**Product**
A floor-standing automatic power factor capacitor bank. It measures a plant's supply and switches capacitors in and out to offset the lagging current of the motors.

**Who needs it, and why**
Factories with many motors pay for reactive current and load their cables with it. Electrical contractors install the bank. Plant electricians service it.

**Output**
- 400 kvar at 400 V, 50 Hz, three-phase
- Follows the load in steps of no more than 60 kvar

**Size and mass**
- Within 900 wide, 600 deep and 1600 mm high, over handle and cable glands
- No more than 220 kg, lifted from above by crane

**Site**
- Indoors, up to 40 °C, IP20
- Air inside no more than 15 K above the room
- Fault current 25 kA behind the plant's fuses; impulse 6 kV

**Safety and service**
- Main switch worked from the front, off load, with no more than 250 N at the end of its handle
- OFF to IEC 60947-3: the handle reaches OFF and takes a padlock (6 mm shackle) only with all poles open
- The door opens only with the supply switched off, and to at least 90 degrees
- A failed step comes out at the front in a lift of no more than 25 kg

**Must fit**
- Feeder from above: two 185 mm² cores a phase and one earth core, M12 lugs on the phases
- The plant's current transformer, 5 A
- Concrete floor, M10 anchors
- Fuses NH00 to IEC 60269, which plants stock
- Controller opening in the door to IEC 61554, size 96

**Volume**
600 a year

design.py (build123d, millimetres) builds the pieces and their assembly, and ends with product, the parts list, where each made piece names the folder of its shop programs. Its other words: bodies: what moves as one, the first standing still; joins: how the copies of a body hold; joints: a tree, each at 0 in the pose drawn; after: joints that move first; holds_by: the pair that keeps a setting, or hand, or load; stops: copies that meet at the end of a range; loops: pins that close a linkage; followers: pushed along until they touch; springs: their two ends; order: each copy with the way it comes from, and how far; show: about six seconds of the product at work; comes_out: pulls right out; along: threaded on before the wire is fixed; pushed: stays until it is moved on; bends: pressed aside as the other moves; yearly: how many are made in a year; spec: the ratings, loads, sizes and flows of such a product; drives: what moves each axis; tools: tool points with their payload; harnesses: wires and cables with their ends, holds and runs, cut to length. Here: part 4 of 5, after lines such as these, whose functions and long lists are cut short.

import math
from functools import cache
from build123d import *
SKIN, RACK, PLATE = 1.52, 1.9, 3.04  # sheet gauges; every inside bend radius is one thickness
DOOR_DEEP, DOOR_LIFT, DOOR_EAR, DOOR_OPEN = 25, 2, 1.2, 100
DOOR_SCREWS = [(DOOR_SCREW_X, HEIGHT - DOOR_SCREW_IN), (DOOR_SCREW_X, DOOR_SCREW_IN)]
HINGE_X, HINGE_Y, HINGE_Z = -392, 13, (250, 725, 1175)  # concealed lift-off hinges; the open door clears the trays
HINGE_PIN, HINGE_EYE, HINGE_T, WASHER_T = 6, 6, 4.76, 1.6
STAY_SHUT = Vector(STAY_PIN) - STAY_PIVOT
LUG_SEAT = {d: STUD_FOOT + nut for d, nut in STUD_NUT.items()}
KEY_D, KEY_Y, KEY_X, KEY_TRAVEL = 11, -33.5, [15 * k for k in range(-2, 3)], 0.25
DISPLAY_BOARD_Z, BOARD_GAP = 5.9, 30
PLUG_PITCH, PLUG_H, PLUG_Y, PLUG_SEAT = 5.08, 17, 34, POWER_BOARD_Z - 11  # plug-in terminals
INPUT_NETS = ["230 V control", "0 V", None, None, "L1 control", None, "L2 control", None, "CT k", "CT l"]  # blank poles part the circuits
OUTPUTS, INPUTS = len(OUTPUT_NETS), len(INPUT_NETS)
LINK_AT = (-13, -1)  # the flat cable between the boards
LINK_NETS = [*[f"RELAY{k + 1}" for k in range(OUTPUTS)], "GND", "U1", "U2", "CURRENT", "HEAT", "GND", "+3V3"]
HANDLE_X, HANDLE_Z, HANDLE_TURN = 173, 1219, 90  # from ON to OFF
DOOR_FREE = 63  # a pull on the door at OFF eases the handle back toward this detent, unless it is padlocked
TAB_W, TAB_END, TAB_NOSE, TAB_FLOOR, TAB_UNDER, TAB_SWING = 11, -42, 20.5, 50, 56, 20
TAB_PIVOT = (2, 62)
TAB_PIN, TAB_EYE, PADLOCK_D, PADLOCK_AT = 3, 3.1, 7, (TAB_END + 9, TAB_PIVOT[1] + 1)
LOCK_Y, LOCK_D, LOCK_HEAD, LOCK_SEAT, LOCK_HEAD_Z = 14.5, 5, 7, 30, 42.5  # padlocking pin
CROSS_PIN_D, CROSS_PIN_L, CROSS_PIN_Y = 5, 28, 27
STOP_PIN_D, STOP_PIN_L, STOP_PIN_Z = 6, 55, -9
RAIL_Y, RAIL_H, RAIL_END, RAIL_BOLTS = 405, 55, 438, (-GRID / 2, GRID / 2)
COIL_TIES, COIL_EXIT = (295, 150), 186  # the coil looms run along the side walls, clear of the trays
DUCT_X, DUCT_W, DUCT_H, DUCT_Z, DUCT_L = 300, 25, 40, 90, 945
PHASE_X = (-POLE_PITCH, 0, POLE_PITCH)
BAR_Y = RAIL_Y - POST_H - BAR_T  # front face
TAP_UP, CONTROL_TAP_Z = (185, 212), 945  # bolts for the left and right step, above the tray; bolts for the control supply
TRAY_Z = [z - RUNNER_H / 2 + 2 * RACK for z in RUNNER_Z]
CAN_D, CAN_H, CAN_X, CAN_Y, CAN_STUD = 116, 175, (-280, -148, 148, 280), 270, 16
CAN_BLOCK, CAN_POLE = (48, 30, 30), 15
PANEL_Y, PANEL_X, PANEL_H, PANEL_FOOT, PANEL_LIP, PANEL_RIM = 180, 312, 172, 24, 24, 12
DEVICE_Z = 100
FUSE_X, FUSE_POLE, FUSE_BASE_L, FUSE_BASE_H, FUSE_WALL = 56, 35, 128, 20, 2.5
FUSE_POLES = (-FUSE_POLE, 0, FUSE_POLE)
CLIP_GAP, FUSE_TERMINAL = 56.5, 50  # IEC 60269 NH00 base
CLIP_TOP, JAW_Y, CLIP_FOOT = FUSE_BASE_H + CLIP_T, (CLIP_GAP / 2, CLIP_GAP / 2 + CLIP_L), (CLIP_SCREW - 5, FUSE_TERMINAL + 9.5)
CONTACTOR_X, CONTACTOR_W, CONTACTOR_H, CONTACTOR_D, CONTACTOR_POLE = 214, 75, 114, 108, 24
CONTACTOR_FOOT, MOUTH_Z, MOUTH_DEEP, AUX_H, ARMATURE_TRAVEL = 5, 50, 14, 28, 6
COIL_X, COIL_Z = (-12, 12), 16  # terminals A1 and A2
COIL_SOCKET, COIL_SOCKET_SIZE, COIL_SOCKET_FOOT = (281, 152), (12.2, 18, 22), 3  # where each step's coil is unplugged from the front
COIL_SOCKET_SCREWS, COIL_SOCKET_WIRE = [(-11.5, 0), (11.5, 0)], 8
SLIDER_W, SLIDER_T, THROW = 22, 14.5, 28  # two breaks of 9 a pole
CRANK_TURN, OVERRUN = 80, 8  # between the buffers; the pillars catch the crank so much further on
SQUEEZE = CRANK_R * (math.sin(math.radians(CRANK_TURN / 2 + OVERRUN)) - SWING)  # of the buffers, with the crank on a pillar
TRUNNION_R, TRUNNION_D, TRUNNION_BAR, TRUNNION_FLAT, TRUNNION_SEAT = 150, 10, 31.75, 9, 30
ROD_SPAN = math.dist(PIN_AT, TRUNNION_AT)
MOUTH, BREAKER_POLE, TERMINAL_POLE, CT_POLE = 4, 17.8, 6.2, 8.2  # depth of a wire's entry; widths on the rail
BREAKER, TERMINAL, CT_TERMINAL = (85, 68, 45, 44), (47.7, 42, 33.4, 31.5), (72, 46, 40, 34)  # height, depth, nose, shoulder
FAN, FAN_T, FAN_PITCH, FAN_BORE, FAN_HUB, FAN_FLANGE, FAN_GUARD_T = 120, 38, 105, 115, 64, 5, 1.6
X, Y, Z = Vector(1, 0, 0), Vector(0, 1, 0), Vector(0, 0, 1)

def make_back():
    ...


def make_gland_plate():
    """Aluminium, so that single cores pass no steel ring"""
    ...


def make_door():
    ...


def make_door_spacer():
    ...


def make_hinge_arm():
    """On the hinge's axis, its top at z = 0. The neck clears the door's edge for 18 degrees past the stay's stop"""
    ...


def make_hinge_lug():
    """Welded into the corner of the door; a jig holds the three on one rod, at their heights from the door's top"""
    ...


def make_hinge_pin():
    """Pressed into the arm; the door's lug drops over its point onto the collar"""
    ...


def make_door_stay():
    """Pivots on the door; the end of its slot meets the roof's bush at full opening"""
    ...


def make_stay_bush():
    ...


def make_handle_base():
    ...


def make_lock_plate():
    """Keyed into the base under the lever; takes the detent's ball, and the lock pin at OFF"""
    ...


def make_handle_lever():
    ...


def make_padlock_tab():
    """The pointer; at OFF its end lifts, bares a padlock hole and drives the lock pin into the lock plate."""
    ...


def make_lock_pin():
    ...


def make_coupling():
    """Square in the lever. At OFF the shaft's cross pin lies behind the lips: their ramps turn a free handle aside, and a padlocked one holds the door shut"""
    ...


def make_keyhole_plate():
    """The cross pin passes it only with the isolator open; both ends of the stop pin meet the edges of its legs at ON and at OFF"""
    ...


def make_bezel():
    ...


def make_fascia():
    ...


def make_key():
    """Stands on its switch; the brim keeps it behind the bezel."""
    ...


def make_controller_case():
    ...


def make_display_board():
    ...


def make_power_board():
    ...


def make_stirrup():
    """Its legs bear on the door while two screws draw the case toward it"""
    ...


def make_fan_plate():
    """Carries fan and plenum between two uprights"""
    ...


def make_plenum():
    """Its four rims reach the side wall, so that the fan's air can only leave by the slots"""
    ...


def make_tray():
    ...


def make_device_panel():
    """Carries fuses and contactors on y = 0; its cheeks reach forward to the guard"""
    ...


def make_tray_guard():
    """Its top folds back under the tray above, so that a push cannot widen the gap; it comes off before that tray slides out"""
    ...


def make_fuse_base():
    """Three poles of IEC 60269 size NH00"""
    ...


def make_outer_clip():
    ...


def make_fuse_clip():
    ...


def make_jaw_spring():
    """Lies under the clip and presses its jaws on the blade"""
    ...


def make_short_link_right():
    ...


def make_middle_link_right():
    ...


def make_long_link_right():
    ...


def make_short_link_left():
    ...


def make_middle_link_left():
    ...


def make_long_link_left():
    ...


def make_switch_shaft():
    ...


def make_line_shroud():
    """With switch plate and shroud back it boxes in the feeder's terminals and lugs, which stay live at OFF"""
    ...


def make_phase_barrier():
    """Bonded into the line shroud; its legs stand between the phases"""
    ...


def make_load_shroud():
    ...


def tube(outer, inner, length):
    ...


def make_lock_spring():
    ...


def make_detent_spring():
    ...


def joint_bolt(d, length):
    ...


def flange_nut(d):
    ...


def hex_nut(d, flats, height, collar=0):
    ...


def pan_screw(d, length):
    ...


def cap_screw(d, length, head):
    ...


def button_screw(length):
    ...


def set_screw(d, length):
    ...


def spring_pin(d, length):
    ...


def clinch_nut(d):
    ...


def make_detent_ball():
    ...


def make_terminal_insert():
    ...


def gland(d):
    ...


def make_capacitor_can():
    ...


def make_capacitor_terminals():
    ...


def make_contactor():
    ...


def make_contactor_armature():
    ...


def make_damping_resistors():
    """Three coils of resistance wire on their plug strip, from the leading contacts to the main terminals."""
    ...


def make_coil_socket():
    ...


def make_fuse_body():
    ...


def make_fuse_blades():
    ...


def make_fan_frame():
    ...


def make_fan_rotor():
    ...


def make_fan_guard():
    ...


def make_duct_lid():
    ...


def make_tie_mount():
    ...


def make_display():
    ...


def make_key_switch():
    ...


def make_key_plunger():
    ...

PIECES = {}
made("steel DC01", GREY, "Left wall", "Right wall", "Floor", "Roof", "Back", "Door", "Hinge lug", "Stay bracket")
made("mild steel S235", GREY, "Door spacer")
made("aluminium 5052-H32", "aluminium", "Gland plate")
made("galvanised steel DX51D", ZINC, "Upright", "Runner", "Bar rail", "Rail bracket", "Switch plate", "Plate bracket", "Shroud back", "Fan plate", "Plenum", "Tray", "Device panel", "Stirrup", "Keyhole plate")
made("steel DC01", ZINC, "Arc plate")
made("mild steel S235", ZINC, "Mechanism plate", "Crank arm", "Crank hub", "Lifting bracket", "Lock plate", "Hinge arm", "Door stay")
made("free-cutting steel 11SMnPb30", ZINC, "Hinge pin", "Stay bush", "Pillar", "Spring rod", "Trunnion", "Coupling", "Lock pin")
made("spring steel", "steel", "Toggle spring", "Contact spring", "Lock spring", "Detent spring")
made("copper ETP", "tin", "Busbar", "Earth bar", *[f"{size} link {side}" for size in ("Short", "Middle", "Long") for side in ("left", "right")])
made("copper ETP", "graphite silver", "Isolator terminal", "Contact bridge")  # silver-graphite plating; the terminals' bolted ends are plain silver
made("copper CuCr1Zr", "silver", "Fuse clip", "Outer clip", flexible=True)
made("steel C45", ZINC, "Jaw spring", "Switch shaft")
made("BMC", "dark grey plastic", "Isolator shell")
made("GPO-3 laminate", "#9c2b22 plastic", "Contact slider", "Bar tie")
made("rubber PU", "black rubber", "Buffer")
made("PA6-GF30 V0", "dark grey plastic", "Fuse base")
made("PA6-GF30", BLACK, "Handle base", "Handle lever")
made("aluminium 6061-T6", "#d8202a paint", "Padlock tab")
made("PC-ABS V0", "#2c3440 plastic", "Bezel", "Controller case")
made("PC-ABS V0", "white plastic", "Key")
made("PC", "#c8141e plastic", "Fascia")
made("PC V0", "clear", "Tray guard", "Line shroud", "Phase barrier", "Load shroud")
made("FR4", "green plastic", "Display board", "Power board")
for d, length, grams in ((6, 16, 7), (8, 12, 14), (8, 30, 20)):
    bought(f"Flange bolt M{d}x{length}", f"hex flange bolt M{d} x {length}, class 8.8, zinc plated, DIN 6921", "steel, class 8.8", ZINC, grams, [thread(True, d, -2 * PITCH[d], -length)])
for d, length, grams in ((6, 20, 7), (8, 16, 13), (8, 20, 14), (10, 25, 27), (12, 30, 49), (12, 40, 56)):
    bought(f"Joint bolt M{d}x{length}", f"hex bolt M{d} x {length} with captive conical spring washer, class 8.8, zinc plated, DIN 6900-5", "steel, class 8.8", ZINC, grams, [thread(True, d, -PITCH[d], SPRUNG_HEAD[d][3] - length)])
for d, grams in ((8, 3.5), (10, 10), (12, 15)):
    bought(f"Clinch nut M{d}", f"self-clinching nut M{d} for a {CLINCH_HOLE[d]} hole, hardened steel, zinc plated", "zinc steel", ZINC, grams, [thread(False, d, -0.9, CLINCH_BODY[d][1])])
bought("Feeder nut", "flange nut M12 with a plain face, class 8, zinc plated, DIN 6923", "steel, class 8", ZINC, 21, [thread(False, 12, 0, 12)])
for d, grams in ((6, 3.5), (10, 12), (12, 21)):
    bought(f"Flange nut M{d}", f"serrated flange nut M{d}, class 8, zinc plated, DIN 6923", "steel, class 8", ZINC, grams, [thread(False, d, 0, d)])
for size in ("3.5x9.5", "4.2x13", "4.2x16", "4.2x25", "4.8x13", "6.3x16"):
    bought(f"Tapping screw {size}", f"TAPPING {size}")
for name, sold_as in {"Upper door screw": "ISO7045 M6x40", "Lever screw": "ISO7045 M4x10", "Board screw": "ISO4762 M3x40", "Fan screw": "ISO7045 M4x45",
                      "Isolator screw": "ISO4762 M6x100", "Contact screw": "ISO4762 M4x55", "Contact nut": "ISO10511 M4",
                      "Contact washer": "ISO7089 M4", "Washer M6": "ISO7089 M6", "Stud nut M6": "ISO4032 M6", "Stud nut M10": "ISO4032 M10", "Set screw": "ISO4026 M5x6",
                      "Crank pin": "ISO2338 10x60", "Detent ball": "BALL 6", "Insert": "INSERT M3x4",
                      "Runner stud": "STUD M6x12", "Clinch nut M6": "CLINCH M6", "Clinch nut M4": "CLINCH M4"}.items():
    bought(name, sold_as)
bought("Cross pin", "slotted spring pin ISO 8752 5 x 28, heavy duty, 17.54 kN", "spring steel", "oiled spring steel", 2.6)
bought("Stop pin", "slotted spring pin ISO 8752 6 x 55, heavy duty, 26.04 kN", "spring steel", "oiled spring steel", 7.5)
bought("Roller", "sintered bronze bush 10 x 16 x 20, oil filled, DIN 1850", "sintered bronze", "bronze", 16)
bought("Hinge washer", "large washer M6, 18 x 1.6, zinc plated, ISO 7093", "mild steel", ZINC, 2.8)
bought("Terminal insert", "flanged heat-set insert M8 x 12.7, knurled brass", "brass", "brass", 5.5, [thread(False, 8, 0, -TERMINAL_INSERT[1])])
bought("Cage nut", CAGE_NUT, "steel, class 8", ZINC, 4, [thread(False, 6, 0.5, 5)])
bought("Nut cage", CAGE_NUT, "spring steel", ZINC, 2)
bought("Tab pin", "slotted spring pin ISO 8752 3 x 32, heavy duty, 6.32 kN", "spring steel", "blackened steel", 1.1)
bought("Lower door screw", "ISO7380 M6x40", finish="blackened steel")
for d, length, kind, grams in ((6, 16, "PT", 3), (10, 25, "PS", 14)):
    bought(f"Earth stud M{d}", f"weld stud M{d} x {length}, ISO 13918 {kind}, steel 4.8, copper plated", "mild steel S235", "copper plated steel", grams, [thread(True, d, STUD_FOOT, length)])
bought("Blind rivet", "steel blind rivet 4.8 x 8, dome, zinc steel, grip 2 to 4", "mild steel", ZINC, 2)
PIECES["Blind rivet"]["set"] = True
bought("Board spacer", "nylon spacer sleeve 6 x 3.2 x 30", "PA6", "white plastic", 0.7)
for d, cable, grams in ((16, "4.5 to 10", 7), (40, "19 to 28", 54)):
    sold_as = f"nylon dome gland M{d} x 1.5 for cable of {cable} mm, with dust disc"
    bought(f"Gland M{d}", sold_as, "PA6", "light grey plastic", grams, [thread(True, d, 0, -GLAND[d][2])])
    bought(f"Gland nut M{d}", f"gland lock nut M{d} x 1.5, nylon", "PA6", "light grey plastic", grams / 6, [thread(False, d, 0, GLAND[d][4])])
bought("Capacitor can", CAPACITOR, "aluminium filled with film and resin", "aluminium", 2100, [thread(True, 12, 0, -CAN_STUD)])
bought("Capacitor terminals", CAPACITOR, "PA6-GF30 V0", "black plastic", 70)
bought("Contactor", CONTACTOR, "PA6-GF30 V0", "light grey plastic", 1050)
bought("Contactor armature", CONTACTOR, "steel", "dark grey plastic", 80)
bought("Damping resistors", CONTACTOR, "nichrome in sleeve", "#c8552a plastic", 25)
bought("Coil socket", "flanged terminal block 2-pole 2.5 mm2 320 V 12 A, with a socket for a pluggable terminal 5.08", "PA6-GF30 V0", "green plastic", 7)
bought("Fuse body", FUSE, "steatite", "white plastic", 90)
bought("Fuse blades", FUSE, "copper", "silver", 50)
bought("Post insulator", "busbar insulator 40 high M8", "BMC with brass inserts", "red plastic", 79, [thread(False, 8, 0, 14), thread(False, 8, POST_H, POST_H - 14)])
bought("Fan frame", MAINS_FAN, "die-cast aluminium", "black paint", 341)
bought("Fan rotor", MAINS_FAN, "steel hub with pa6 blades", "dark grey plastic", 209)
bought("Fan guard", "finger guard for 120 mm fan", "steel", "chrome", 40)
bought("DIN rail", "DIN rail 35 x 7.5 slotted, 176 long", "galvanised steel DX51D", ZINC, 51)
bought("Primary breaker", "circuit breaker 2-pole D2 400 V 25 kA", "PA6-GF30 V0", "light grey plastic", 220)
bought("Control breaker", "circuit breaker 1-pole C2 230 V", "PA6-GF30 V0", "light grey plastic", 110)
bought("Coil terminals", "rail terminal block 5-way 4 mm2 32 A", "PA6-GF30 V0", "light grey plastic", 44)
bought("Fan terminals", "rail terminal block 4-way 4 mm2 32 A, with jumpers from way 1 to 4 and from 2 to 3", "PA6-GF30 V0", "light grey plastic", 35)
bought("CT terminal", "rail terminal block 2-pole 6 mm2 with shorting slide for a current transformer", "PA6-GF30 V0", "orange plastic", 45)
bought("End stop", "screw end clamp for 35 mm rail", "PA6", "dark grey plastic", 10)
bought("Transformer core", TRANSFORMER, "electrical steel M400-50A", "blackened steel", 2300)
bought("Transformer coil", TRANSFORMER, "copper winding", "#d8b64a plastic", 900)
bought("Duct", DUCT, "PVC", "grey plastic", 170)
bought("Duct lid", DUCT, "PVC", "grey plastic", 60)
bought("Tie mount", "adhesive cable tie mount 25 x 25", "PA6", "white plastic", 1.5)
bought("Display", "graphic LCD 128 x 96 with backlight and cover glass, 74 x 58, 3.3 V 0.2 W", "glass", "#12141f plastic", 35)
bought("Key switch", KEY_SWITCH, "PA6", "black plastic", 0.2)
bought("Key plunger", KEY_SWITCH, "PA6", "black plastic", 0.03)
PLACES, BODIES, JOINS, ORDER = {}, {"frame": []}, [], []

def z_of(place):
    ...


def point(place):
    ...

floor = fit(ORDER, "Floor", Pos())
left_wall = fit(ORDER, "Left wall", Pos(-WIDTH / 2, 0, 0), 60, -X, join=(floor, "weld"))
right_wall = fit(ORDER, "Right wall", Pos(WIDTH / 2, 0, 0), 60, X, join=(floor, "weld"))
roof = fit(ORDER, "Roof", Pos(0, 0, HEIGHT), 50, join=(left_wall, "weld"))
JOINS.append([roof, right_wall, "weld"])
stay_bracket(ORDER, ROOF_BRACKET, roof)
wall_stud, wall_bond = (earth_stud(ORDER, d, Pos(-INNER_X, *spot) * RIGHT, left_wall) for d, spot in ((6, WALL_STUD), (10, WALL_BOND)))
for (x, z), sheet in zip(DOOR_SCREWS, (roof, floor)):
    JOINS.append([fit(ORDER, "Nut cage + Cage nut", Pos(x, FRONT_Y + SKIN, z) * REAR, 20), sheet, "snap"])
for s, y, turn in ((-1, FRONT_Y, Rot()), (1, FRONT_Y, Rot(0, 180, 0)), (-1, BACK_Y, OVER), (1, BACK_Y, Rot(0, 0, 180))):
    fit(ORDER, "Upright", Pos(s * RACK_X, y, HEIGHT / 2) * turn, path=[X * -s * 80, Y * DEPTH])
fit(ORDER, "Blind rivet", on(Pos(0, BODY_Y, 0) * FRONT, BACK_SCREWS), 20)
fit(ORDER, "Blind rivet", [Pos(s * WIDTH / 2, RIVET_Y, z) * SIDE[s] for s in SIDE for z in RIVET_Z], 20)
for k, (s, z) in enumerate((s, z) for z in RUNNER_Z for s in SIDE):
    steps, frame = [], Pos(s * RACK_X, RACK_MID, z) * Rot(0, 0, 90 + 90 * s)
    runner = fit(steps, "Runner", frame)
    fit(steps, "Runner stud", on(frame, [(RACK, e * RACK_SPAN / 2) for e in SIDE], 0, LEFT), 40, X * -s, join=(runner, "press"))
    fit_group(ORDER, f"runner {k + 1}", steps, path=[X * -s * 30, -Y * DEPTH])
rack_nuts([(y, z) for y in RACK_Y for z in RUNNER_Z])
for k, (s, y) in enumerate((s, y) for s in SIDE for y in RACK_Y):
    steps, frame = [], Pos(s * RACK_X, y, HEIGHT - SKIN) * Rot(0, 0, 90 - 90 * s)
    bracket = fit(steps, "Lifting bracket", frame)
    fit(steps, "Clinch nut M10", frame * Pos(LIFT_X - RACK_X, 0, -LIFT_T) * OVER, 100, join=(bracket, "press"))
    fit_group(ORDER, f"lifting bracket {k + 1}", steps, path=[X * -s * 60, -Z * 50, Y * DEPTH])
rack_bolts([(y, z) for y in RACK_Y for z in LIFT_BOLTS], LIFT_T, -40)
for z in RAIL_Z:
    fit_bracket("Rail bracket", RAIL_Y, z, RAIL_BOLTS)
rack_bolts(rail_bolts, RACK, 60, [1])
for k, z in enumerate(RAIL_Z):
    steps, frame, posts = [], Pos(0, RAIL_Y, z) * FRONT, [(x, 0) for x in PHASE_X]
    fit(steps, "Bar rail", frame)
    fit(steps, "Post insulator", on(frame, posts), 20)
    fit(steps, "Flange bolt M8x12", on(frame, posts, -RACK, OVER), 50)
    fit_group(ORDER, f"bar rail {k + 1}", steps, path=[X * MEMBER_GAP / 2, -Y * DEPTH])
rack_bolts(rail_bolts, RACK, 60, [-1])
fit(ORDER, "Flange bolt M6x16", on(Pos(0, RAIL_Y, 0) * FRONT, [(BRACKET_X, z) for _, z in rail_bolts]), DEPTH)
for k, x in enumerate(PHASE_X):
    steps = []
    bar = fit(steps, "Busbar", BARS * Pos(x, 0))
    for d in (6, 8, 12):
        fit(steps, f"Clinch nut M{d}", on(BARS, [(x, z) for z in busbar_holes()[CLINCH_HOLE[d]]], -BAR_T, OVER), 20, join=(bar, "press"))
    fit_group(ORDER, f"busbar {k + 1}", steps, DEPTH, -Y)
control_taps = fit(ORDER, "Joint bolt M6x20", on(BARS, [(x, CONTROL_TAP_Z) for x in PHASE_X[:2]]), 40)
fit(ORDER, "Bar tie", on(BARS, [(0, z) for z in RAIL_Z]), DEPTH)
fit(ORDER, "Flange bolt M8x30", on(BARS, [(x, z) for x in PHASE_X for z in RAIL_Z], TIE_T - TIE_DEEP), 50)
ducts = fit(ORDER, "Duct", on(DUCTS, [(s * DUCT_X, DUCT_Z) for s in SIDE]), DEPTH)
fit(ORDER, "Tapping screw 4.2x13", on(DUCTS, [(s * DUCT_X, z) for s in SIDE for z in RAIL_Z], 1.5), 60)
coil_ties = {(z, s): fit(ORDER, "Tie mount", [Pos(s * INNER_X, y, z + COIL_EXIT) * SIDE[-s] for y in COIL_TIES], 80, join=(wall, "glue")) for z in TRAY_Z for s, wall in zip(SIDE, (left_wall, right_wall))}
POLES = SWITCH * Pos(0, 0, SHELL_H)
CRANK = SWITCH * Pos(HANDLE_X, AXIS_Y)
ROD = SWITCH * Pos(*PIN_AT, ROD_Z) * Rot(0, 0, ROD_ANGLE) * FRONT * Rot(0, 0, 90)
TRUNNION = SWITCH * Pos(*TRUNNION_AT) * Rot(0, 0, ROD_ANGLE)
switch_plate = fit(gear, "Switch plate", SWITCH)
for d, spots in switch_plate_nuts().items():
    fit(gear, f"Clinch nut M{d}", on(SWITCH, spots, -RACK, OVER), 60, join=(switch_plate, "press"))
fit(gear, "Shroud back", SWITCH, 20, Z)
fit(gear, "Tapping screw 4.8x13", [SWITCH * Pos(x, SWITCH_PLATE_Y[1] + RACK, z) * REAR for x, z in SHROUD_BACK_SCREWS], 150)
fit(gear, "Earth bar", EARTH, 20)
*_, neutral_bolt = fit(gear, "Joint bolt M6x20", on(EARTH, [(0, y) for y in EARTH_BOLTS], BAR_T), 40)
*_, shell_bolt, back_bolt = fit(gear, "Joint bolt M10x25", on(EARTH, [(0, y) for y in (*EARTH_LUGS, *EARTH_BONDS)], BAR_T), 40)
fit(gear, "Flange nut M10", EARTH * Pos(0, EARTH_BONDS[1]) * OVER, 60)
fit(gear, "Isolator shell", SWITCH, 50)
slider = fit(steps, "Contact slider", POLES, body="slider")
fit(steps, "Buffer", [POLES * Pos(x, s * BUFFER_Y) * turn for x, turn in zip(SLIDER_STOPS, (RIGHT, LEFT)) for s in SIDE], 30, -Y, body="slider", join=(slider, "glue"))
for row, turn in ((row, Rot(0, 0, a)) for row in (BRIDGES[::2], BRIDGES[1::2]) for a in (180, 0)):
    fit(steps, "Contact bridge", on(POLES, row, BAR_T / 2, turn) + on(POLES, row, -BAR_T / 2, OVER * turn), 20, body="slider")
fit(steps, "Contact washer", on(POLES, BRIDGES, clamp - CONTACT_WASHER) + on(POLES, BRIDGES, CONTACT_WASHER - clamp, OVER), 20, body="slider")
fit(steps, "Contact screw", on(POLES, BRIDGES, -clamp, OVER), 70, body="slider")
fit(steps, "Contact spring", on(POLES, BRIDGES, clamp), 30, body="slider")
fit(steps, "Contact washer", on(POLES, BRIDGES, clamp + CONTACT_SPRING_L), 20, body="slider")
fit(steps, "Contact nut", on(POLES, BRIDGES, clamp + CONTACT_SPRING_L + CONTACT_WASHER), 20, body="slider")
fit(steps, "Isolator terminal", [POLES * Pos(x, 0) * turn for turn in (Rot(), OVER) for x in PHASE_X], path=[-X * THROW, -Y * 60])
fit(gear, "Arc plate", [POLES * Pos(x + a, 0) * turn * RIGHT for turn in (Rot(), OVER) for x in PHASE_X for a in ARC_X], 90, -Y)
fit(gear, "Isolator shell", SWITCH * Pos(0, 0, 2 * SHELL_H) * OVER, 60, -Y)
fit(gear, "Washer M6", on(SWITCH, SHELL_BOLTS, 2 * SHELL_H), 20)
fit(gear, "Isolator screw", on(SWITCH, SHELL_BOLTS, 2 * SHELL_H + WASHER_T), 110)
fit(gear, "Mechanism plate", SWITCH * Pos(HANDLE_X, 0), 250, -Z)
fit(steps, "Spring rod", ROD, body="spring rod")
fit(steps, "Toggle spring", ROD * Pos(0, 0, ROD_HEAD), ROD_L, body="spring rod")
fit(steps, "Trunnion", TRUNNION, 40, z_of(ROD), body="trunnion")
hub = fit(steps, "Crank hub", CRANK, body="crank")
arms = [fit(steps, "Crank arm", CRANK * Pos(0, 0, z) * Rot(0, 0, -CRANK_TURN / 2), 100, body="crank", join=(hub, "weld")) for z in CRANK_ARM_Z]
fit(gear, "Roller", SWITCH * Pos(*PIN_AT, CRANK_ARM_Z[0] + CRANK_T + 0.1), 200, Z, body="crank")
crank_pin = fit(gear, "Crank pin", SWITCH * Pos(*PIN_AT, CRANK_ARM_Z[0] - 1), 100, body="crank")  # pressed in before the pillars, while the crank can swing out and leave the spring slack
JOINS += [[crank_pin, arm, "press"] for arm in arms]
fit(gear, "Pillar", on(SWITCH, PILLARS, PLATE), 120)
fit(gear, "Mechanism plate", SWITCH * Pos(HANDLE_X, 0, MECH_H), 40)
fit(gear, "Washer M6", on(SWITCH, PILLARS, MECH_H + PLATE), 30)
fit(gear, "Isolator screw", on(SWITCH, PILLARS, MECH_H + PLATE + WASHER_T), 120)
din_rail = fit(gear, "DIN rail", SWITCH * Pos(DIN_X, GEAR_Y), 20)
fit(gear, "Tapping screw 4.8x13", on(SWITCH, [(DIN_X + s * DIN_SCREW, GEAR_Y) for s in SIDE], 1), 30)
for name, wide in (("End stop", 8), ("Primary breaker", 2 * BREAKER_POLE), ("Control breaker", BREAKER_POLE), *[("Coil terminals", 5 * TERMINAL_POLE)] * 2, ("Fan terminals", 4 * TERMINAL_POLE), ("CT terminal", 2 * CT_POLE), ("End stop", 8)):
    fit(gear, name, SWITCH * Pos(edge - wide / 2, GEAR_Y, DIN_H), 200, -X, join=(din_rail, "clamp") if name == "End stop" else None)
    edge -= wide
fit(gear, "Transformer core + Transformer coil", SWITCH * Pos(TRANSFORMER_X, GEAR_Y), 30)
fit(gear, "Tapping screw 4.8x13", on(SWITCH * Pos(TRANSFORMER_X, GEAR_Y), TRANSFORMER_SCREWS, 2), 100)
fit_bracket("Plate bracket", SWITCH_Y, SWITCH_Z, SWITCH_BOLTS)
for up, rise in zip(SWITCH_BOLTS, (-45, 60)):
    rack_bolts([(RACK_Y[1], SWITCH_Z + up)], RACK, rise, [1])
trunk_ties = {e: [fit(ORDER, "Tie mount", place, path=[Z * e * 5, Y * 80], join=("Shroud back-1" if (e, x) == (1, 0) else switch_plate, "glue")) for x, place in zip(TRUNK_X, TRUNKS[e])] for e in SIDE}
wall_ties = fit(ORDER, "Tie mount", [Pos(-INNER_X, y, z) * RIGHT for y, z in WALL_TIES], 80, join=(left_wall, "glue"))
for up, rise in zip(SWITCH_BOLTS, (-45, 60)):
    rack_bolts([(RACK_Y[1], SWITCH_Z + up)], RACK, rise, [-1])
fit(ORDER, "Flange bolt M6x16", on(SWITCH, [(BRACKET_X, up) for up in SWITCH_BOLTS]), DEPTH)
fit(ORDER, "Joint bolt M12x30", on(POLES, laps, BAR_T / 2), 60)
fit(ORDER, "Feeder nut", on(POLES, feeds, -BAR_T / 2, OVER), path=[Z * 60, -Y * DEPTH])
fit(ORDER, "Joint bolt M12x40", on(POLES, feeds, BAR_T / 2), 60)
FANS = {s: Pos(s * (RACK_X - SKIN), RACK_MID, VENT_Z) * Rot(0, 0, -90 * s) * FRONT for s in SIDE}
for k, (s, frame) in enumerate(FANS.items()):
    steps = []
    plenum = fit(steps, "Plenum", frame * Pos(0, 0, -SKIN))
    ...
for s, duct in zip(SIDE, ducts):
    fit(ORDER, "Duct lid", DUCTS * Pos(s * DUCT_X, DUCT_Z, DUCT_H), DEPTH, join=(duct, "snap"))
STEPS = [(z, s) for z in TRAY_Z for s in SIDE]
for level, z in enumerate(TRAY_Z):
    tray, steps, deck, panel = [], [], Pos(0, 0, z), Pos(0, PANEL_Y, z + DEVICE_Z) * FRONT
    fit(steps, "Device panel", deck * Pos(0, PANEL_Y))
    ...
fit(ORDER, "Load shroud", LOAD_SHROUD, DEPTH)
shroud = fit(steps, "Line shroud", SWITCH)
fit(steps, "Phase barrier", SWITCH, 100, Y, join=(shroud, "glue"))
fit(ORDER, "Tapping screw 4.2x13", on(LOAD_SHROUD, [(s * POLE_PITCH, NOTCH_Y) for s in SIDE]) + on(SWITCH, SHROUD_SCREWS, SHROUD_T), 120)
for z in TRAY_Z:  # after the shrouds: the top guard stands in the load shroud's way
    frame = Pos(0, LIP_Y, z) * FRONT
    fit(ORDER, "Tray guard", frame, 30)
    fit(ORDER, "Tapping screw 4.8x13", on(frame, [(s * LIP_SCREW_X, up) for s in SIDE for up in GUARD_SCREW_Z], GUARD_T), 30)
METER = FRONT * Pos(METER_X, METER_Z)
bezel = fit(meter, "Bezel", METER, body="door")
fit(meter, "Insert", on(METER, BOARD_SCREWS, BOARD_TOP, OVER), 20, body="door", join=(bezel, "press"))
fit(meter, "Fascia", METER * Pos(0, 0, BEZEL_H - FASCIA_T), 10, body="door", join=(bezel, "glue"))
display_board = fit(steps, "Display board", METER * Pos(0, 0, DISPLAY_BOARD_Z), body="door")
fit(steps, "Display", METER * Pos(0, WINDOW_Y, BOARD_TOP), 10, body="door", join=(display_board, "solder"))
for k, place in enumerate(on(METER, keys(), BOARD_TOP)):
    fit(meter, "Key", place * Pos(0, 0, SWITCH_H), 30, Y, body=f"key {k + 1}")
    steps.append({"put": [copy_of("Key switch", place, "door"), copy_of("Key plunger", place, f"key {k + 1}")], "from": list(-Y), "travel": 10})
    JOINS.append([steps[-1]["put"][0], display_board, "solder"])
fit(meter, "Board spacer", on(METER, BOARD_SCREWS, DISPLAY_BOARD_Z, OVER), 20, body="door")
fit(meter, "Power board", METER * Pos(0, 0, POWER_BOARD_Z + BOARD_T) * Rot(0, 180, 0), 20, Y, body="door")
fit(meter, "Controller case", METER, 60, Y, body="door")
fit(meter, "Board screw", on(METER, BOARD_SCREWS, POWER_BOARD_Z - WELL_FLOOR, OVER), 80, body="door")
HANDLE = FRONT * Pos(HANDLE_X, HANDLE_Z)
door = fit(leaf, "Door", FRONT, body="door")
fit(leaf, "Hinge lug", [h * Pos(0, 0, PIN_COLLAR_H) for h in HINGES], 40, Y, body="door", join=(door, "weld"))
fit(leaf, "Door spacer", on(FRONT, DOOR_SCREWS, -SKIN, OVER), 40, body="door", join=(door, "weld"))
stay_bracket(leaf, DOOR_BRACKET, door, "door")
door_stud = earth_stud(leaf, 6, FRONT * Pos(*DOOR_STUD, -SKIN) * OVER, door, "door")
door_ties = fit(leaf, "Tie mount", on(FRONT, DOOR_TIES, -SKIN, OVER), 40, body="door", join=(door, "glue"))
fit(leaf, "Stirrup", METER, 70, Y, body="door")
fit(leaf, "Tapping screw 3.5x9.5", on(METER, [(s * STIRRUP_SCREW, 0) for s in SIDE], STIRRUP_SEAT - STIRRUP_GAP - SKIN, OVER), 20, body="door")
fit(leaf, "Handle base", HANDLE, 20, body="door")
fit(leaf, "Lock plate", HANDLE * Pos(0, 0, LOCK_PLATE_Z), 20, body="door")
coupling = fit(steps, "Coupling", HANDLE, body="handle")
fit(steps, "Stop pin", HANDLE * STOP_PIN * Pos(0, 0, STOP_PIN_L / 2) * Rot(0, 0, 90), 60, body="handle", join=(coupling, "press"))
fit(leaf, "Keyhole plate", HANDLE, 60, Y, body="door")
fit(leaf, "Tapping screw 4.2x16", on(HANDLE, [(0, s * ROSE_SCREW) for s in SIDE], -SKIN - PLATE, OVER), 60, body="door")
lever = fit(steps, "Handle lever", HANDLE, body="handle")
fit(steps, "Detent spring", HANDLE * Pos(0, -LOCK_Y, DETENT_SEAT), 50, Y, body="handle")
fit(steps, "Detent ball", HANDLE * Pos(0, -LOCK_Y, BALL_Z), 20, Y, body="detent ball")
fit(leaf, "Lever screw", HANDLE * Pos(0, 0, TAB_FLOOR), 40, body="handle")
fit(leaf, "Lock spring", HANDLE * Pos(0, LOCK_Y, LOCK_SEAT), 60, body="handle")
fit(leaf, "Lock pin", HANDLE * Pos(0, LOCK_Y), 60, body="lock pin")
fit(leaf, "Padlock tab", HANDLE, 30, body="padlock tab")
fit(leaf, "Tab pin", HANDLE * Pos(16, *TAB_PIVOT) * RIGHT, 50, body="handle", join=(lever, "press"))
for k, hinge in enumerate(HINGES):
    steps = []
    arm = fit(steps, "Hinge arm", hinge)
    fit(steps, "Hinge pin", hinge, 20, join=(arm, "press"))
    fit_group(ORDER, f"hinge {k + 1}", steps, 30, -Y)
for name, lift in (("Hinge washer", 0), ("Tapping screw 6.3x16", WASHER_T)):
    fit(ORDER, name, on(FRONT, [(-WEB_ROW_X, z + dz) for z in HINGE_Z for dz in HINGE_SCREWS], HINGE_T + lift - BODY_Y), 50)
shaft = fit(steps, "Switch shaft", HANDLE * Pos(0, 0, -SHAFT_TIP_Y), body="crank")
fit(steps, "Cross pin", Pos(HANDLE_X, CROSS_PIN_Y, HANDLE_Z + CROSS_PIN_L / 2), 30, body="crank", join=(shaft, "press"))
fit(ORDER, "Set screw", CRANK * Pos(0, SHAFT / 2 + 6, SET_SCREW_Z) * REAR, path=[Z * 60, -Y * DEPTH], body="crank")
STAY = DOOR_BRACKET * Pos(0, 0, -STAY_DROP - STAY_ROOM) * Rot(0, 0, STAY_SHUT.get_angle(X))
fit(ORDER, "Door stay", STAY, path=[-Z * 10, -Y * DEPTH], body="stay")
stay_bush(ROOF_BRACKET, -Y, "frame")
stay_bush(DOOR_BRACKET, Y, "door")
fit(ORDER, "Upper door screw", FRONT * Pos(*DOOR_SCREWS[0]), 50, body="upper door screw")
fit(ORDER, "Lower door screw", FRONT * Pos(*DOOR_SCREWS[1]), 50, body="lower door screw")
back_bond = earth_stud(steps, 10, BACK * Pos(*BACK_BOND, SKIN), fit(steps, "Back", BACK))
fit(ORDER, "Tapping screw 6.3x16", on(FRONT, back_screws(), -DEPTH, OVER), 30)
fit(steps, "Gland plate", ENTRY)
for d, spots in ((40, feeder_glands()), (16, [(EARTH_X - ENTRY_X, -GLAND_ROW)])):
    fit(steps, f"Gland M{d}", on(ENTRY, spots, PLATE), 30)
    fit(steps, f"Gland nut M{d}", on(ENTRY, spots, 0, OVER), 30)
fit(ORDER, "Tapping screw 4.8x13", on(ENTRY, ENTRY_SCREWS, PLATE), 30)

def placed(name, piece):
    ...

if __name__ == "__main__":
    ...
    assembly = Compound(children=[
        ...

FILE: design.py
        *placed("Tie mount", make_tie_mount()),  # Tie mount
        *placed("Joint bolt M12x30", joint_bolt(12, 30)),  # Joint bolt M12x30
        *placed("Joint bolt M12x40", joint_bolt(12, 40)),  # Joint bolt M12x40
        *placed("Feeder nut", flange_nut(12)),  # Feeder nut
        *placed("Flange nut M12", flange_nut(12)),  # Flange nut M12
        *placed("Fan plate", make_fan_plate()),  # Fan plate
        *placed("Plenum", make_plenum()),  # Plenum
        *placed("Clinch nut M4", clinch_nut(4)),  # Clinch nut M4
        *placed("Fan frame", make_fan_frame()),  # Fan frame
        *placed("Fan rotor", make_fan_rotor()),  # Fan rotor
        *placed("Fan guard", make_fan_guard()),  # Fan guard
        *placed("Fan screw", pan_screw(4, 45)),  # Fan screw
        *placed("Duct lid", make_duct_lid()),  # Duct lid
        *placed("Device panel", make_device_panel()),  # Device panel
        *placed("Fuse base", make_fuse_base()),  # Fuse base
        *placed("Terminal insert", make_terminal_insert()),  # Terminal insert
        *placed("Jaw spring", make_jaw_spring()),  # Jaw spring
        *placed("Outer clip", make_outer_clip()),  # Outer clip
        *placed("Fuse clip", make_fuse_clip()),  # Fuse clip
        *placed("Tapping screw 3.5x9.5", pan_screw(3.5, 9.5)),  # Tapping screw 3.5x9.5
        *placed("Tapping screw 4.2x25", pan_screw(4.2, 25)),  # Tapping screw 4.2x25
        *placed("Contactor", make_contactor()),  # Contactor
        *placed("Contactor armature", make_contactor_armature()),  # Contactor armature
        *placed("Damping resistors", make_damping_resistors()),  # Damping resistors
        *placed("Coil socket", make_coil_socket()),  # Coil socket

        *placed("Short link left", make_short_link_left()),  # Short link left
        *placed("Middle link left", make_middle_link_left()),  # Middle link left
        *placed("Long link left", make_long_link_left()),  # Long link left
        *placed("Joint bolt M8x16", joint_bolt(8, 16)),  # Joint bolt M8x16
        *placed("Fuse body", make_fuse_body()),  # Fuse body
        *placed("Fuse blades", make_fuse_blades()),  # Fuse blades
        *placed("Short link right", make_short_link_right()),  # Short link right
        *placed("Middle link right", make_middle_link_right()),  # Middle link right
        *placed("Long link right", make_long_link_right()),  # Long link right
        *placed("Tray", make_tray()),  # Tray
        *placed("Capacitor can", make_capacitor_can()),  # Capacitor can
        *placed("Capacitor terminals", make_capacitor_terminals()),  # Capacitor terminals
        *placed("Tapping screw 6.3x16", pan_screw(6.3, 16)),  # Tapping screw 6.3x16
        *placed("Joint bolt M8x20", joint_bolt(8, 20)),  # Joint bolt M8x20
        *placed("Tray guard", make_tray_guard()),  # Tray guard
        *placed("Load shroud", make_load_shroud()),  # Load shroud
        *placed("Line shroud", make_line_shroud()),  # Line shroud
        *placed("Phase barrier", make_phase_barrier()),  # Phase barrier
        *placed("Bezel", make_bezel()),  # Bezel
        *placed("Insert", tube(4, 3, -4)),  # Insert
        *placed("Fascia", make_fascia()),  # Fascia
        *placed("Display board", make_display_board()),  # Display board
        *placed("Display", make_display()),  # Display
        *placed("Key", make_key()),  # Key
        *placed("Key switch", make_key_switch()),  # Key switch
        *placed("Key plunger", make_key_plunger()),  # Key plunger
        *placed("Board spacer", tube(6, 3.2, BOARD_GAP)),  # Board spacer
        *placed("Power board", make_power_board()),  # Power board
        *placed("Controller case", make_controller_case()),  # Controller case
        *placed("Board screw", cap_screw(3, 40, 5.5)),  # Board screw
        *placed("Door", make_door()),  # Door
        *placed("Hinge lug", make_hinge_lug()),  # Hinge lug
        *placed("Door spacer", make_door_spacer()),  # Door spacer
        *placed("Stirrup", make_stirrup()),  # Stirrup
        *placed("Handle base", make_handle_base()),  # Handle base
        *placed("Lock plate", make_lock_plate()),  # Lock plate
        *placed("Coupling", make_coupling()),  # Coupling
        *placed("Stop pin", spring_pin(STOP_PIN_D, STOP_PIN_L)),  # Stop pin
        *placed("Switch shaft", make_switch_shaft()),  # Switch shaft
        *placed("Cross pin", spring_pin(CROSS_PIN_D, CROSS_PIN_L)),  # Cross pin
        *placed("Keyhole plate", make_keyhole_plate()),  # Keyhole plate
        *placed("Tapping screw 4.2x16", pan_screw(4.2, 16)),  # Tapping screw 4.2x16
        *placed("Handle lever", make_handle_lever()),  # Handle lever
        *placed("Detent spring", make_detent_spring()),  # Detent spring
        *placed("Detent ball", make_detent_ball()),  # Detent ball
        *placed("Lever screw", pan_screw(4, 10)),  # Lever screw
        *placed("Lock spring", make_lock_spring()),  # Lock spring
        *placed("Lock pin", make_lock_pin()),  # Lock pin
        *placed("Padlock tab", make_padlock_tab()),  # Padlock tab
        *placed("Tab pin", spring_pin(TAB_PIN, 32)),  # Tab pin
        *placed("Hinge arm", make_hinge_arm()),  # Hinge arm
        *placed("Hinge pin", make_hinge_pin()),  # Hinge pin
        *placed("Hinge washer", tube(18, 6.4, WASHER_T)),  # Hinge washer
        *placed("Door stay", make_door_stay()),  # Door stay
        *placed("Stay bush", make_stay_bush()),  # Stay bush
        *placed("Set screw", set_screw(5, 6)),  # Set screw
        *placed("Upper door screw", pan_screw(6, 40)),  # Upper door screw
        *placed("Lower door screw", button_screw(40)),  # Lower door screw
        *placed("Back", make_back()),  # Back
        *placed("Gland plate", make_gland_plate()),  # Gland plate
        *placed("Gland M40", gland(40)),  # Gland M40
        *placed("Gland nut M40", hex_nut(40, 50, 7)),  # Gland nut M40
        *placed("Gland M16", gland(16)),  # Gland M16
        *placed("Gland nut M16", hex_nut(16, 22, 5)),  # Gland nut M16
    ])

# ---- Wiring
# Power: 400 V 3~, 577 A from the feeder through isolator and bars. Each step takes 72 A: bar, 125 A fuse, link, contactor, two cans.
# Feeds and can leads are 25 mm2 silicone, good for 132 A: the fuse protects each single lead.
# Control: L1 and L2 behind the isolator, 2 A breaker, 250 VA transformer, 2 A breaker; 230 V for the controller (5 W), eight coils (5 W each) and two fans (20 W each), which its relays switch.
# The transformer's 0 V is earthed at the earth bar. It runs on from coil plug to coil plug in the fixed loom, so that any tray can be out.
# Earth: shell and back have a 50 mm2 lead each from the earth bar (15 kA for 0.2 s); the door, with only 2 A circuits, has 6 mm2.
# Measuring: 400 V from L1 and L2 behind the 2 A breaker; 5 A from the plant's current transformer in L3, through the shorting terminal.
HARNESSES, POWER = [], "25 mm2 silicone black"


def lead(loom, name, net, size, amps, start, end, via, length):
    """One wire between two ends (copy, termination, place, way out)."""
    for side, (copy, by, at, out) in zip("ab", (start, end)):
        loom["ends"][name + side] = {"on": copy, "by": by, "at": list(at), "out": list(out)}
    loom["runs"].append([name + "a", length, *[list(p) for p in via], name + "b"])
    loom["wires"].append([net, name + "a.1", name + "b.1", size, *([amps] if amps else [])])


def harness(name, after):
    HARNESSES.append({"name": name, "after": after, "ends": {}, "runs": [], "wires": []})
    return HARNESSES[-1]


for n, (z, s) in enumerate(STEPS):
    level, tap = n // 2, z + TAP_UP[s > 0]
    feed, cans = harness(f"Step {n + 1} feed", f"Joint bolt M8x20-{6 * level + 6}"), harness(f"Step {n + 1} cans", f"Capacitor can-{4 * level + 4}")
    for k, (bar, pole) in enumerate(zip(PHASE_X, FUSE_POLES)):
        fuse, net, out = s * FUSE_X + pole, f"L{k + 1}", X if s > 0 else Vector(-0.8, 0, 0.6)
        lead(feed, net, net, POWER, 72, (f"Joint bolt M8x20-{6 * level + 2 * k + n % 2 + 1}", "ring M8", (bar, BAR_Y, tap), out),
             (f"Joint bolt M8x16-{6 * n + k + 4}", "ring M8", (fuse, PANEL_Y - CLIP_TOP, z + DEVICE_Z + FUSE_TERMINAL), Z), [Vector(bar, BAR_Y - 34, tap + 3) + out * 34, (fuse, PANEL_Y + 12, z + 194)], 255 if s > 0 else 250 + 5 * k)
        feed["ends"][net + "b"]["after"] = f"@tray {level + 1}"
        for layer, can_x in enumerate(CAN_X[2:]):
            can, mouth, entry = 4 * level + CAN_X.index(s * can_x) + 1, s * CONTACTOR_X + (k - 1) * CONTACTOR_POLE, s * can_x + (k - 1) * CAN_POLE
            lead(cans, f"{net}c{layer + 1}", f"{net} step {n + 1}", POWER, 36, (f"Contactor-{n + 1}", "ferrule", (mouth, PANEL_Y - MOUTH_Z + 6 - 12 * layer, z + DEVICE_Z + CONTACTOR_H / 2 - MOUTH), Z),
                 (f"Capacitor terminals-{can}", "ferrule", (entry, CAN_Y - CAN_BLOCK[1] / 2 + MOUTH, z + CAN_H + CAN_BLOCK[2] / 2), -Y), [((mouth + entry) / 2, PANEL_Y, z + 192 + 16 * layer)], 165 + 20 * layer + 5 * s * (k - 1) * (1 - 2 * layer))


def place_of(copy):
    name, _, number = copy.rpartition("-")
    return PLACES[name][int(number) - 1]


def ferrules(copy, pins, y, z):
    """An end on a unit's terminals; pins gives each one's x on the unit."""
    spots = {name: point(place_of(copy) * Pos(x, y, z)) for name, x in pins.items()}
    return {"on": copy, "by": "ferrule", "at": [sum(c) / len(spots) for c in zip(*spots.values())], "out": [0, 0, math.copysign(1, y)], "row": [1, 0, 0], "pins": spots}


def rail_end(copy, poles, used, side, lift=0):
    """The upper (side 1) or lower terminals of a unit on the rail; lift makes room for a second wire in a breaker's cage."""
    pitch, (high, _, _, shoulder) = (BREAKER_POLE, BREAKER) if "breaker" in copy else (CT_POLE, CT_TERMINAL) if "CT" in copy else (TERMINAL_POLE, TERMINAL)
    return ferrules(copy, {str(k): (k - (poles + 1) / 2) * pitch for k in used}, side * (high / 2 - MOUTH), shoulder / 2 + lift)


def ties(name, mounts, along, lift=12):
    return {f"{name}{k + 1}": {"tie": mount, "at": point(place_of(mount) * Pos(0, 0, lift)), "along": list(along)} for k, mount in enumerate(mounts)}


def fan_leads(n):
    return {"on": f"Fan frame-{n}", "by": "lead", "at": point(place_of(f"Fan frame-{n}") * Pos(0, -FAN / 2, 8)), "out": [0, 0, -1], "row": [0, 1, 0], "pitch": 3}


def earth_ring(copy, d, out):
    """A lug under a bolt's head, or between a stud's nuts."""
    return {"on": copy, "by": f"ring M{d}", "at": point(place_of(copy) * Pos(0, 0, LUG_SEAT[d] * ("stud" in copy))), "out": list(out), "row": z_of(place_of(copy))}


for name, after, size, start, end, run in (
        ("Shell earth", "@fan 2", 50, earth_ring(shell_bolt, 10, -X), earth_ring(wall_bond, 10, Y), [315, [-260, 350, 1066], [-360, 330, 1060]]),
        ("Back earth", "@fan 2", 50, earth_ring(back_bolt, 10, -X), earth_ring(back_bond, 10, -X), [260, [-255, 410, 970]]),
        ("Door earth", "@door", 6, earth_ring(wall_stud, 6, -Z), earth_ring(door_stud, 6, -Z), [250, [-330, 90, 1050]])):
    HARNESSES.append({"name": name, "after": after, "ends": {"a": start, "b": end}, "runs": [["a", *run, "b"]], "wires": [["PE", "a.1", "b.1", f"{size} mm2 flex green-yellow"]]})

taps = harness("Control taps", "@fan 2")
for k, (out, via, length) in enumerate((((-1, 0, 0), [(-150, 360, 975), (-190, 360, 1060)], 245), ((-0.8, 0, 0.6), [(-32, 352, 968), (-37, 380, 968), (-110, 388, 965), (-200, 365, 1010)], 355))):
    pole = rail_end("Primary breaker-1", 2, [2 - k], -1)
    lead(taps, f"L{k + 1}", f"L{k + 1}", "2.5 mm2 silicone black", 0.6, (control_taps[k], "ring M6", (PHASE_X[k], BAR_Y, CONTROL_TAP_Z), out), (pole["on"], "ferrule", pole["at"], -Z), via, length)
taps["runs"] = [{"via": run, "cover": "sleeve"} for run in taps["runs"]]  # unfused up to the breaker: short and doubly insulated

LIVE, RETURN = "1 mm2 flex red", "1 mm2 flex blue"
HARNESSES.append({
    "name": "Control supply", "after": "@fan 2",
    "ends": {"primary": rail_end("Primary breaker-1", 2, (1, 2), 1, -2), "control": rail_end("Control breaker-1", 1, [1], 1), "right": rail_end("Coil terminals-1", 5, [5], 1), "left": rail_end("Coil terminals-2", 5, [5], 1),
             "fans": rail_end("Fan terminals-1", 4, (3, 4), 1), "transformer": ferrules("Transformer coil-1", {"1": -20, "2": -10, "3": 10, "4": 20}, 38 - MOUTH, 75), "fan": fan_leads(2),
             "earth": earth_ring(neutral_bolt, 6, -X)},
    "holds": {**ties("t", trunk_ties[1], X), "y1": {"at": [-235, 375, 1255], "along": [0, 1, 0]}, "y2": {"at": [285, 345, 1245], "along": [0, -1, 0]}},
    "runs": [["primary", 70, "y1"], ["control", 58, "y1"], ["right", 75, "y1"], ["left", 85, "y1"], ["fans", 110, "y1"], ["earth", 155, "y1"],
             ["y1", 62, "t1"], {"via": ["t1", 192, "t2", 192, "t3"], "cover": "conduit 10"}, ["t3", 125, "y2"], ["y2", 65, "transformer"], ["y2", 160, [325, 262, 1205], "fan"]],
    "wires": [["L1 control", "primary.2", "transformer.1", "1.5 mm2 flex black", 0.6], ["L2 control", "primary.1", "transformer.2", "1.5 mm2 flex black", 0.6], ["230 V", "transformer.3", "control.1", LIVE, 1],
              ["0 V", "transformer.4", "right.5", RETURN, 1], ["0 V", "right.5", "left.5", RETURN, 0.7], ["0 V", "left.5", "fans.3", RETURN, 0.3],
              ["0 V", "fans.3", "fan.2", "0.5 mm2 flex blue", 0.13], ["Fans", "fans.4", "fan.1", "0.5 mm2 flex red", 0.13], ["0 V>PE", "transformer.4", "earth.1", "1.5 mm2 flex green-yellow"]]})
HARNESSES.append({
    "name": "Left fan", "after": "@fan 2", "ends": {"fans": rail_end("Fan terminals-1", 4, (1, 2), 1), "fan": fan_leads(1)}, "runs": [["fans", 170, [-322, 335, 1215], [-338, 265, 1205], "fan"]],
    "wires": [["Fans", "fans.1", "fan.1", "0.5 mm2 flex red", 0.13], ["0 V", "fans.2", "fan.2", "0.5 mm2 flex blue", 0.13]]})
for s, hand, terminals in ((-1, "Left", "Coil terminals-2"), (1, "Right", "Coil terminals-1")):
    loom, duct, x, y = harness(f"{hand} coils", "@fan 2"), ducts[s > 0], s * DUCT_X, RAIL_Y - DUCT_H / 2
    loom["ends"]["row"] = rail_end(terminals, 5, range(1, 6), -1)
    loom["holds"] = {**(ties("t", trunk_ties[-1], X) if s > 0 else {}), "top": {"at": [x, y, DUCT_Z + DUCT_L - 10], "along": [0, 0, -1]}}
    loom["runs"].append({"via": ["row", 180, [-255, 380, 1050], "t1", 195, "t2", 195, "t3", 145, "top"] if s > 0 else ["row", 125, "top"], "cover": "spiral"})
    above, common = "top", "row.5"
    for level in reversed(range(len(TRAY_Z))):
        z, n = TRAY_Z[level] + COIL_EXIT, STEPS.index((TRAY_Z[level], s)) + 1
        socket = f"Coil socket-{n}"
        loom["ends"][f"k{n}"] = {"on": socket, "by": f"pluggable {PLUG_PITCH} 2", "at": point(place_of(socket) * Pos(0, 0, COIL_SOCKET_SIZE[2])), "out": list(-Y), "row": list(X),
                                 "after": f"@tray {level + 1}", "keyed": "each tail reaches only its own socket"}
        loom["holds"] |= {f"d{n}": {"at": [x, y, z + 20], "along": [0, 0, -1]}, **ties(f"w{n}", coil_ties[TRAY_Z[level], s], -Y, 8)}
        loom["runs"] += [{"via": [above, round(loom["holds"][above]["at"][2] - z - 20), f"d{n}"], "in": duct},
                         {"via": [f"d{n}", 165, [x + s * 25, y, z], f"w{n}1", COIL_TIES[0] - COIL_TIES[1] + 2, f"w{n}2", 190, [s * 350, 105, z + 5], [s * 300, 105, z], f"k{n}"], "cover": "sleeve"}]
        loom["wires"] += [[f"Step {n}", f"row.{level + 1}", f"k{n}.1", LIVE, 0.1], ["0 V", common, f"k{n}.2", RETURN, 0.4]]
        above, common = f"d{n}", f"k{n}.2"
        HARNESSES.append({
            "name": f"Step {n} coil", "after": f"@panel {level + 1}",
            "ends": {"socket": ferrules(socket, {"1": -PLUG_PITCH / 2, "2": PLUG_PITCH / 2}, COIL_SOCKET_SIZE[1] / 2 - MOUTH, COIL_SOCKET_WIRE),
                     "coil": ferrules(f"Contactor-{n}", dict(zip(("A1", "A2"), COIL_X)), CONTACTOR_H / 2 - MOUTH, COIL_Z)},
            "runs": [["socket", 95, "coil"]], "wires": [[f"Step {n}", "socket.1", "coil.A1", LIVE, 0.1], ["0 V", "socket.2", "coil.A2", RETURN, 0.1]]})
HARNESSES.append({
    "name": "Board link", "after": "@display board", "ends": {"display": {"board": "Display board-1", "ref": "J1"}, "power": {"board": "Power board-1", "ref": "J3"}},
    "runs": [["display", 50, point(METER * Pos(*LINK_AT) * Pos(0, -22, DISPLAY_BOARD_Z - BOARD_GAP / 2)), "power"]], "cables": [{"kind": f"FFC {len(LINK_NETS)}-way 1.0 pitch", "from": "display", "to": "power", "amps": 0.1}]})
HARNESSES.append({
    "name": "Door loom", "after": "@door",
    "ends": {**{name: {"board": "Power board-1", "ref": ref, "by": f"pluggable {PLUG_PITCH} {poles}", "out": list(Y), "keyed": "coding keys"} for name, ref, poles in (("outputs", "J1", OUTPUTS), ("inputs", "J2", INPUTS))},
             "right": rail_end("Coil terminals-1", 5, range(1, 5), 1), "left": rail_end("Coil terminals-2", 5, range(1, 5), 1), "primary": rail_end("Primary breaker-1", 2, (1, 2), 1, 2),
             "control": rail_end("Control breaker-1", 1, [1], -1), "fans": rail_end("Fan terminals-1", 4, (1, 2), -1), "ct": rail_end("CT terminal-1", 2, (1, 2), -1)},
    "holds": {**ties("d", door_ties, -Z), **ties("w", wall_ties, Y), "high": {"at": [-315, 315, 1235], "along": [0.8, 0, 0.6]}, "low": {"at": [-345, 315, 1100], "along": [0, 0.8, -0.6]}},
    "runs": [{"via": ["outputs", 155, [-285, 65, 1315], "d1", 76, "d2"], "cover": "ties"}, {"via": ["inputs", 145, [-285, 70, 1230], "d2"], "cover": "ties"},
             {"via": ["d2", 320, [-325, 70, 1090], "w1", 56, "w2"], "cover": "sleeve"}, {"via": ["w2", 145, "high"], "cover": "ties"}, {"via": ["w2", 125, "low"], "cover": "ties"},
             ["high", 92, "left"], ["high", 105, "right"], ["high", 140, "primary"], ["low", 72, "ct"], ["low", 85, "fans"], ["low", 145, "control"]],
    "wires": [*[[f"Step {n + 1}", f"outputs.{n + 1}", f"{'right' if s > 0 else 'left'}.{n // 2 + 1}", LIVE, 0.1] for n, (_, s) in enumerate(STEPS)], ["Fans", f"outputs.{OUTPUTS}", "fans.1", LIVE, 0.26],
              *[[net, f"inputs.{INPUT_NETS.index(net) + 1}", end, size, amps] for net, end, size, amps in (
                  ("230 V control", "control.1", LIVE, 1), ("0 V", "fans.2", RETURN, 0.05), ("L1 control", "primary.2", "1 mm2 flex black", 0.01), ("L2 control", "primary.1", "1 mm2 flex black", 0.01),
                  ("CT k", "ct.1", "2.5 mm2 flex brown", 5), ("CT l", "ct.2", "2.5 mm2 flex grey", 5))]]})

OUT = list(-Y)  # out of the door; a positive turn about it is anticlockwise
UNSCREWED = 9 * 360
SWITCHED_OFF = {"isolator": CRANK_TURN, "contacts": THROW, "handle": HANDLE_TURN}
STEP_NUMBERS, KEY_NUMBERS = range(1, len(STEPS) + 1), range(1, len(KEY_X) + 1)

product = {
    "name": "Automatic power factor capacitor bank",
    "yearly": 600,

    "pieces": PIECES,
    "bodies": BODIES,
    "joins": JOINS,
    "joints": [
        *[{"name": f"{where} screw", "type": "screw", "on": "frame", "moves": f"{where} door screw", "at": [x, 0, z], "axis": OUT, "pitch": 1, "range": [0, UNSCREWED], "comes_out": True}
          for where, (x, z) in zip(("upper", "lower"), DOOR_SCREWS)],
        {"name": "door", "type": "hinge", "on": "frame", "moves": "door", "at": [HINGE_X, HINGE_Y, HINGE_Z[1]], "axis": [0, 0, -1], "range": [0, DOOR_OPEN],
         "after": {**SWITCHED_OFF, "handle": DOOR_FREE, "upper screw": UNSCREWED, "lower screw": UNSCREWED}, "holds_by": "hand"},
        {"name": "stay", "type": "hinge", "on": "door", "moves": "stay", "at": point(STAY * Pos(0, 0, PLATE / 2)), "axis": [0, 0, 1]},
        {"name": "handle", "type": "hinge", "on": "door", "moves": "handle", "at": point(HANDLE), "axis": OUT, "range": [0, HANDLE_TURN], "holds_by": ["Detent ball-1", "Lock plate-1"]},
        {"name": "detent", "type": "slide", "on": "handle", "moves": "detent ball", "at": point(PLACES["Detent ball"][0]), "axis": OUT, "range": [0, 1]},
        {"name": "padlock tab", "type": "hinge", "on": "handle", "moves": "padlock tab", "at": point(HANDLE * Pos(0, *TAB_PIVOT)), "axis": [-1, 0, 0], "range": [0, TAB_SWING], "after": SWITCHED_OFF},
        {"name": "lock pin", "type": "slide", "on": "handle", "moves": "lock pin", "at": point(HANDLE * Pos(0, LOCK_Y, LOCK_SEAT)), "axis": [0, 1, 0], "range": [0, 6]},
        {"name": "isolator", "type": "hinge", "on": "frame", "moves": "crank", "at": point(CRANK), "axis": OUT, "range": [-OVERRUN, CRANK_TURN + OVERRUN]},
        {"name": "spring rod", "type": "hinge", "on": "crank", "moves": "spring rod", "at": point(ROD), "axis": OUT},
        {"name": "trunnion", "type": "hinge", "on": "frame", "moves": "trunnion", "at": point(TRUNNION), "axis": OUT},
        {"name": "contacts", "type": "slide", "on": "frame", "moves": "slider", "at": point(POLES), "axis": [1, 0, 0], "range": [-SQUEEZE, THROW + SQUEEZE]},
        *[{"name": f"step {n}", "type": "slide", "on": "frame", "moves": f"armature {n}", "at": point(PLACES["Contactor"][n - 1] * Pos(0, 0, CONTACTOR_D)), "axis": [0, 1, 0], "range": [0, ARMATURE_TRAVEL]} for n in STEP_NUMBERS],
        *[{"name": f"fan {n}", "type": "hinge", "on": "frame", "moves": f"fan rotor {n}", "at": point(frame), "axis": z_of(frame)} for n, frame in enumerate(FANS.values(), 1)],
        *[{"name": f"key {n}", "type": "slide", "on": "door", "moves": f"key {n}", "at": point(PLACES["Key"][n - 1]), "axis": [0, 1, 0], "range": [0, KEY_TRAVEL]} for n in KEY_NUMBERS],
    ],
    "stops": [
        {"joint": "door", "at": 0, "between": ["Door spacer-1", "Right wall-1"]},
        {"joint": "door", "at": DOOR_OPEN, "between": ["Door stay-1", "Stay bush-1"]},
        {"joint": "isolator", "at": -OVERRUN, "between": ["Crank arm-1", "Pillar-1"]},
        {"joint": "isolator", "at": CRANK_TURN + OVERRUN, "between": ["Crank arm-1", "Pillar-2"]},
        *[{"joint": "handle", "at": end, "between": ["Stop pin-1", "Keyhole plate-1"]} for end in (0, HANDLE_TURN)],
    ],
    "loops": [
        *[{"between": ["trunnion", "spring rod"], "type": "slot", "at": point(ROD * Pos(0, 0, z)), "axis": OUT, "along": z_of(ROD)} for z in (ROD_SPAN - TRUNNION_FLAT, ROD_SPAN + TRUNNION_FLAT)],
        {"between": ["stay", "frame"], "type": "slot", "at": point(STAY * Pos(STAY_SHUT.length, 0, PLATE / 2)), "axis": [0, 0, 1], "along": list(STAY_SHUT.normalized())},
    ],
    "followers": [
        {"joint": "handle", "between": ["Coupling-1", "Cross pin-1"], "pushed": True},  # handle and shaft drive each other through the lost motion
        {"joint": "contacts", "between": ["Contact slider-1", "Roller-1"], "pushed": True},
        {"joint": "detent", "between": ["Detent ball-1", "Lock plate-1"], "toward": -1},
        {"joint": "lock pin", "between": ["Lock pin-1", "Padlock tab-1"], "toward": -1},
    ],
    "bends": [[f"Buffer-{k}", f"Isolator shell-{n}"] for k in range(1, 5) for n in (1, 2)],
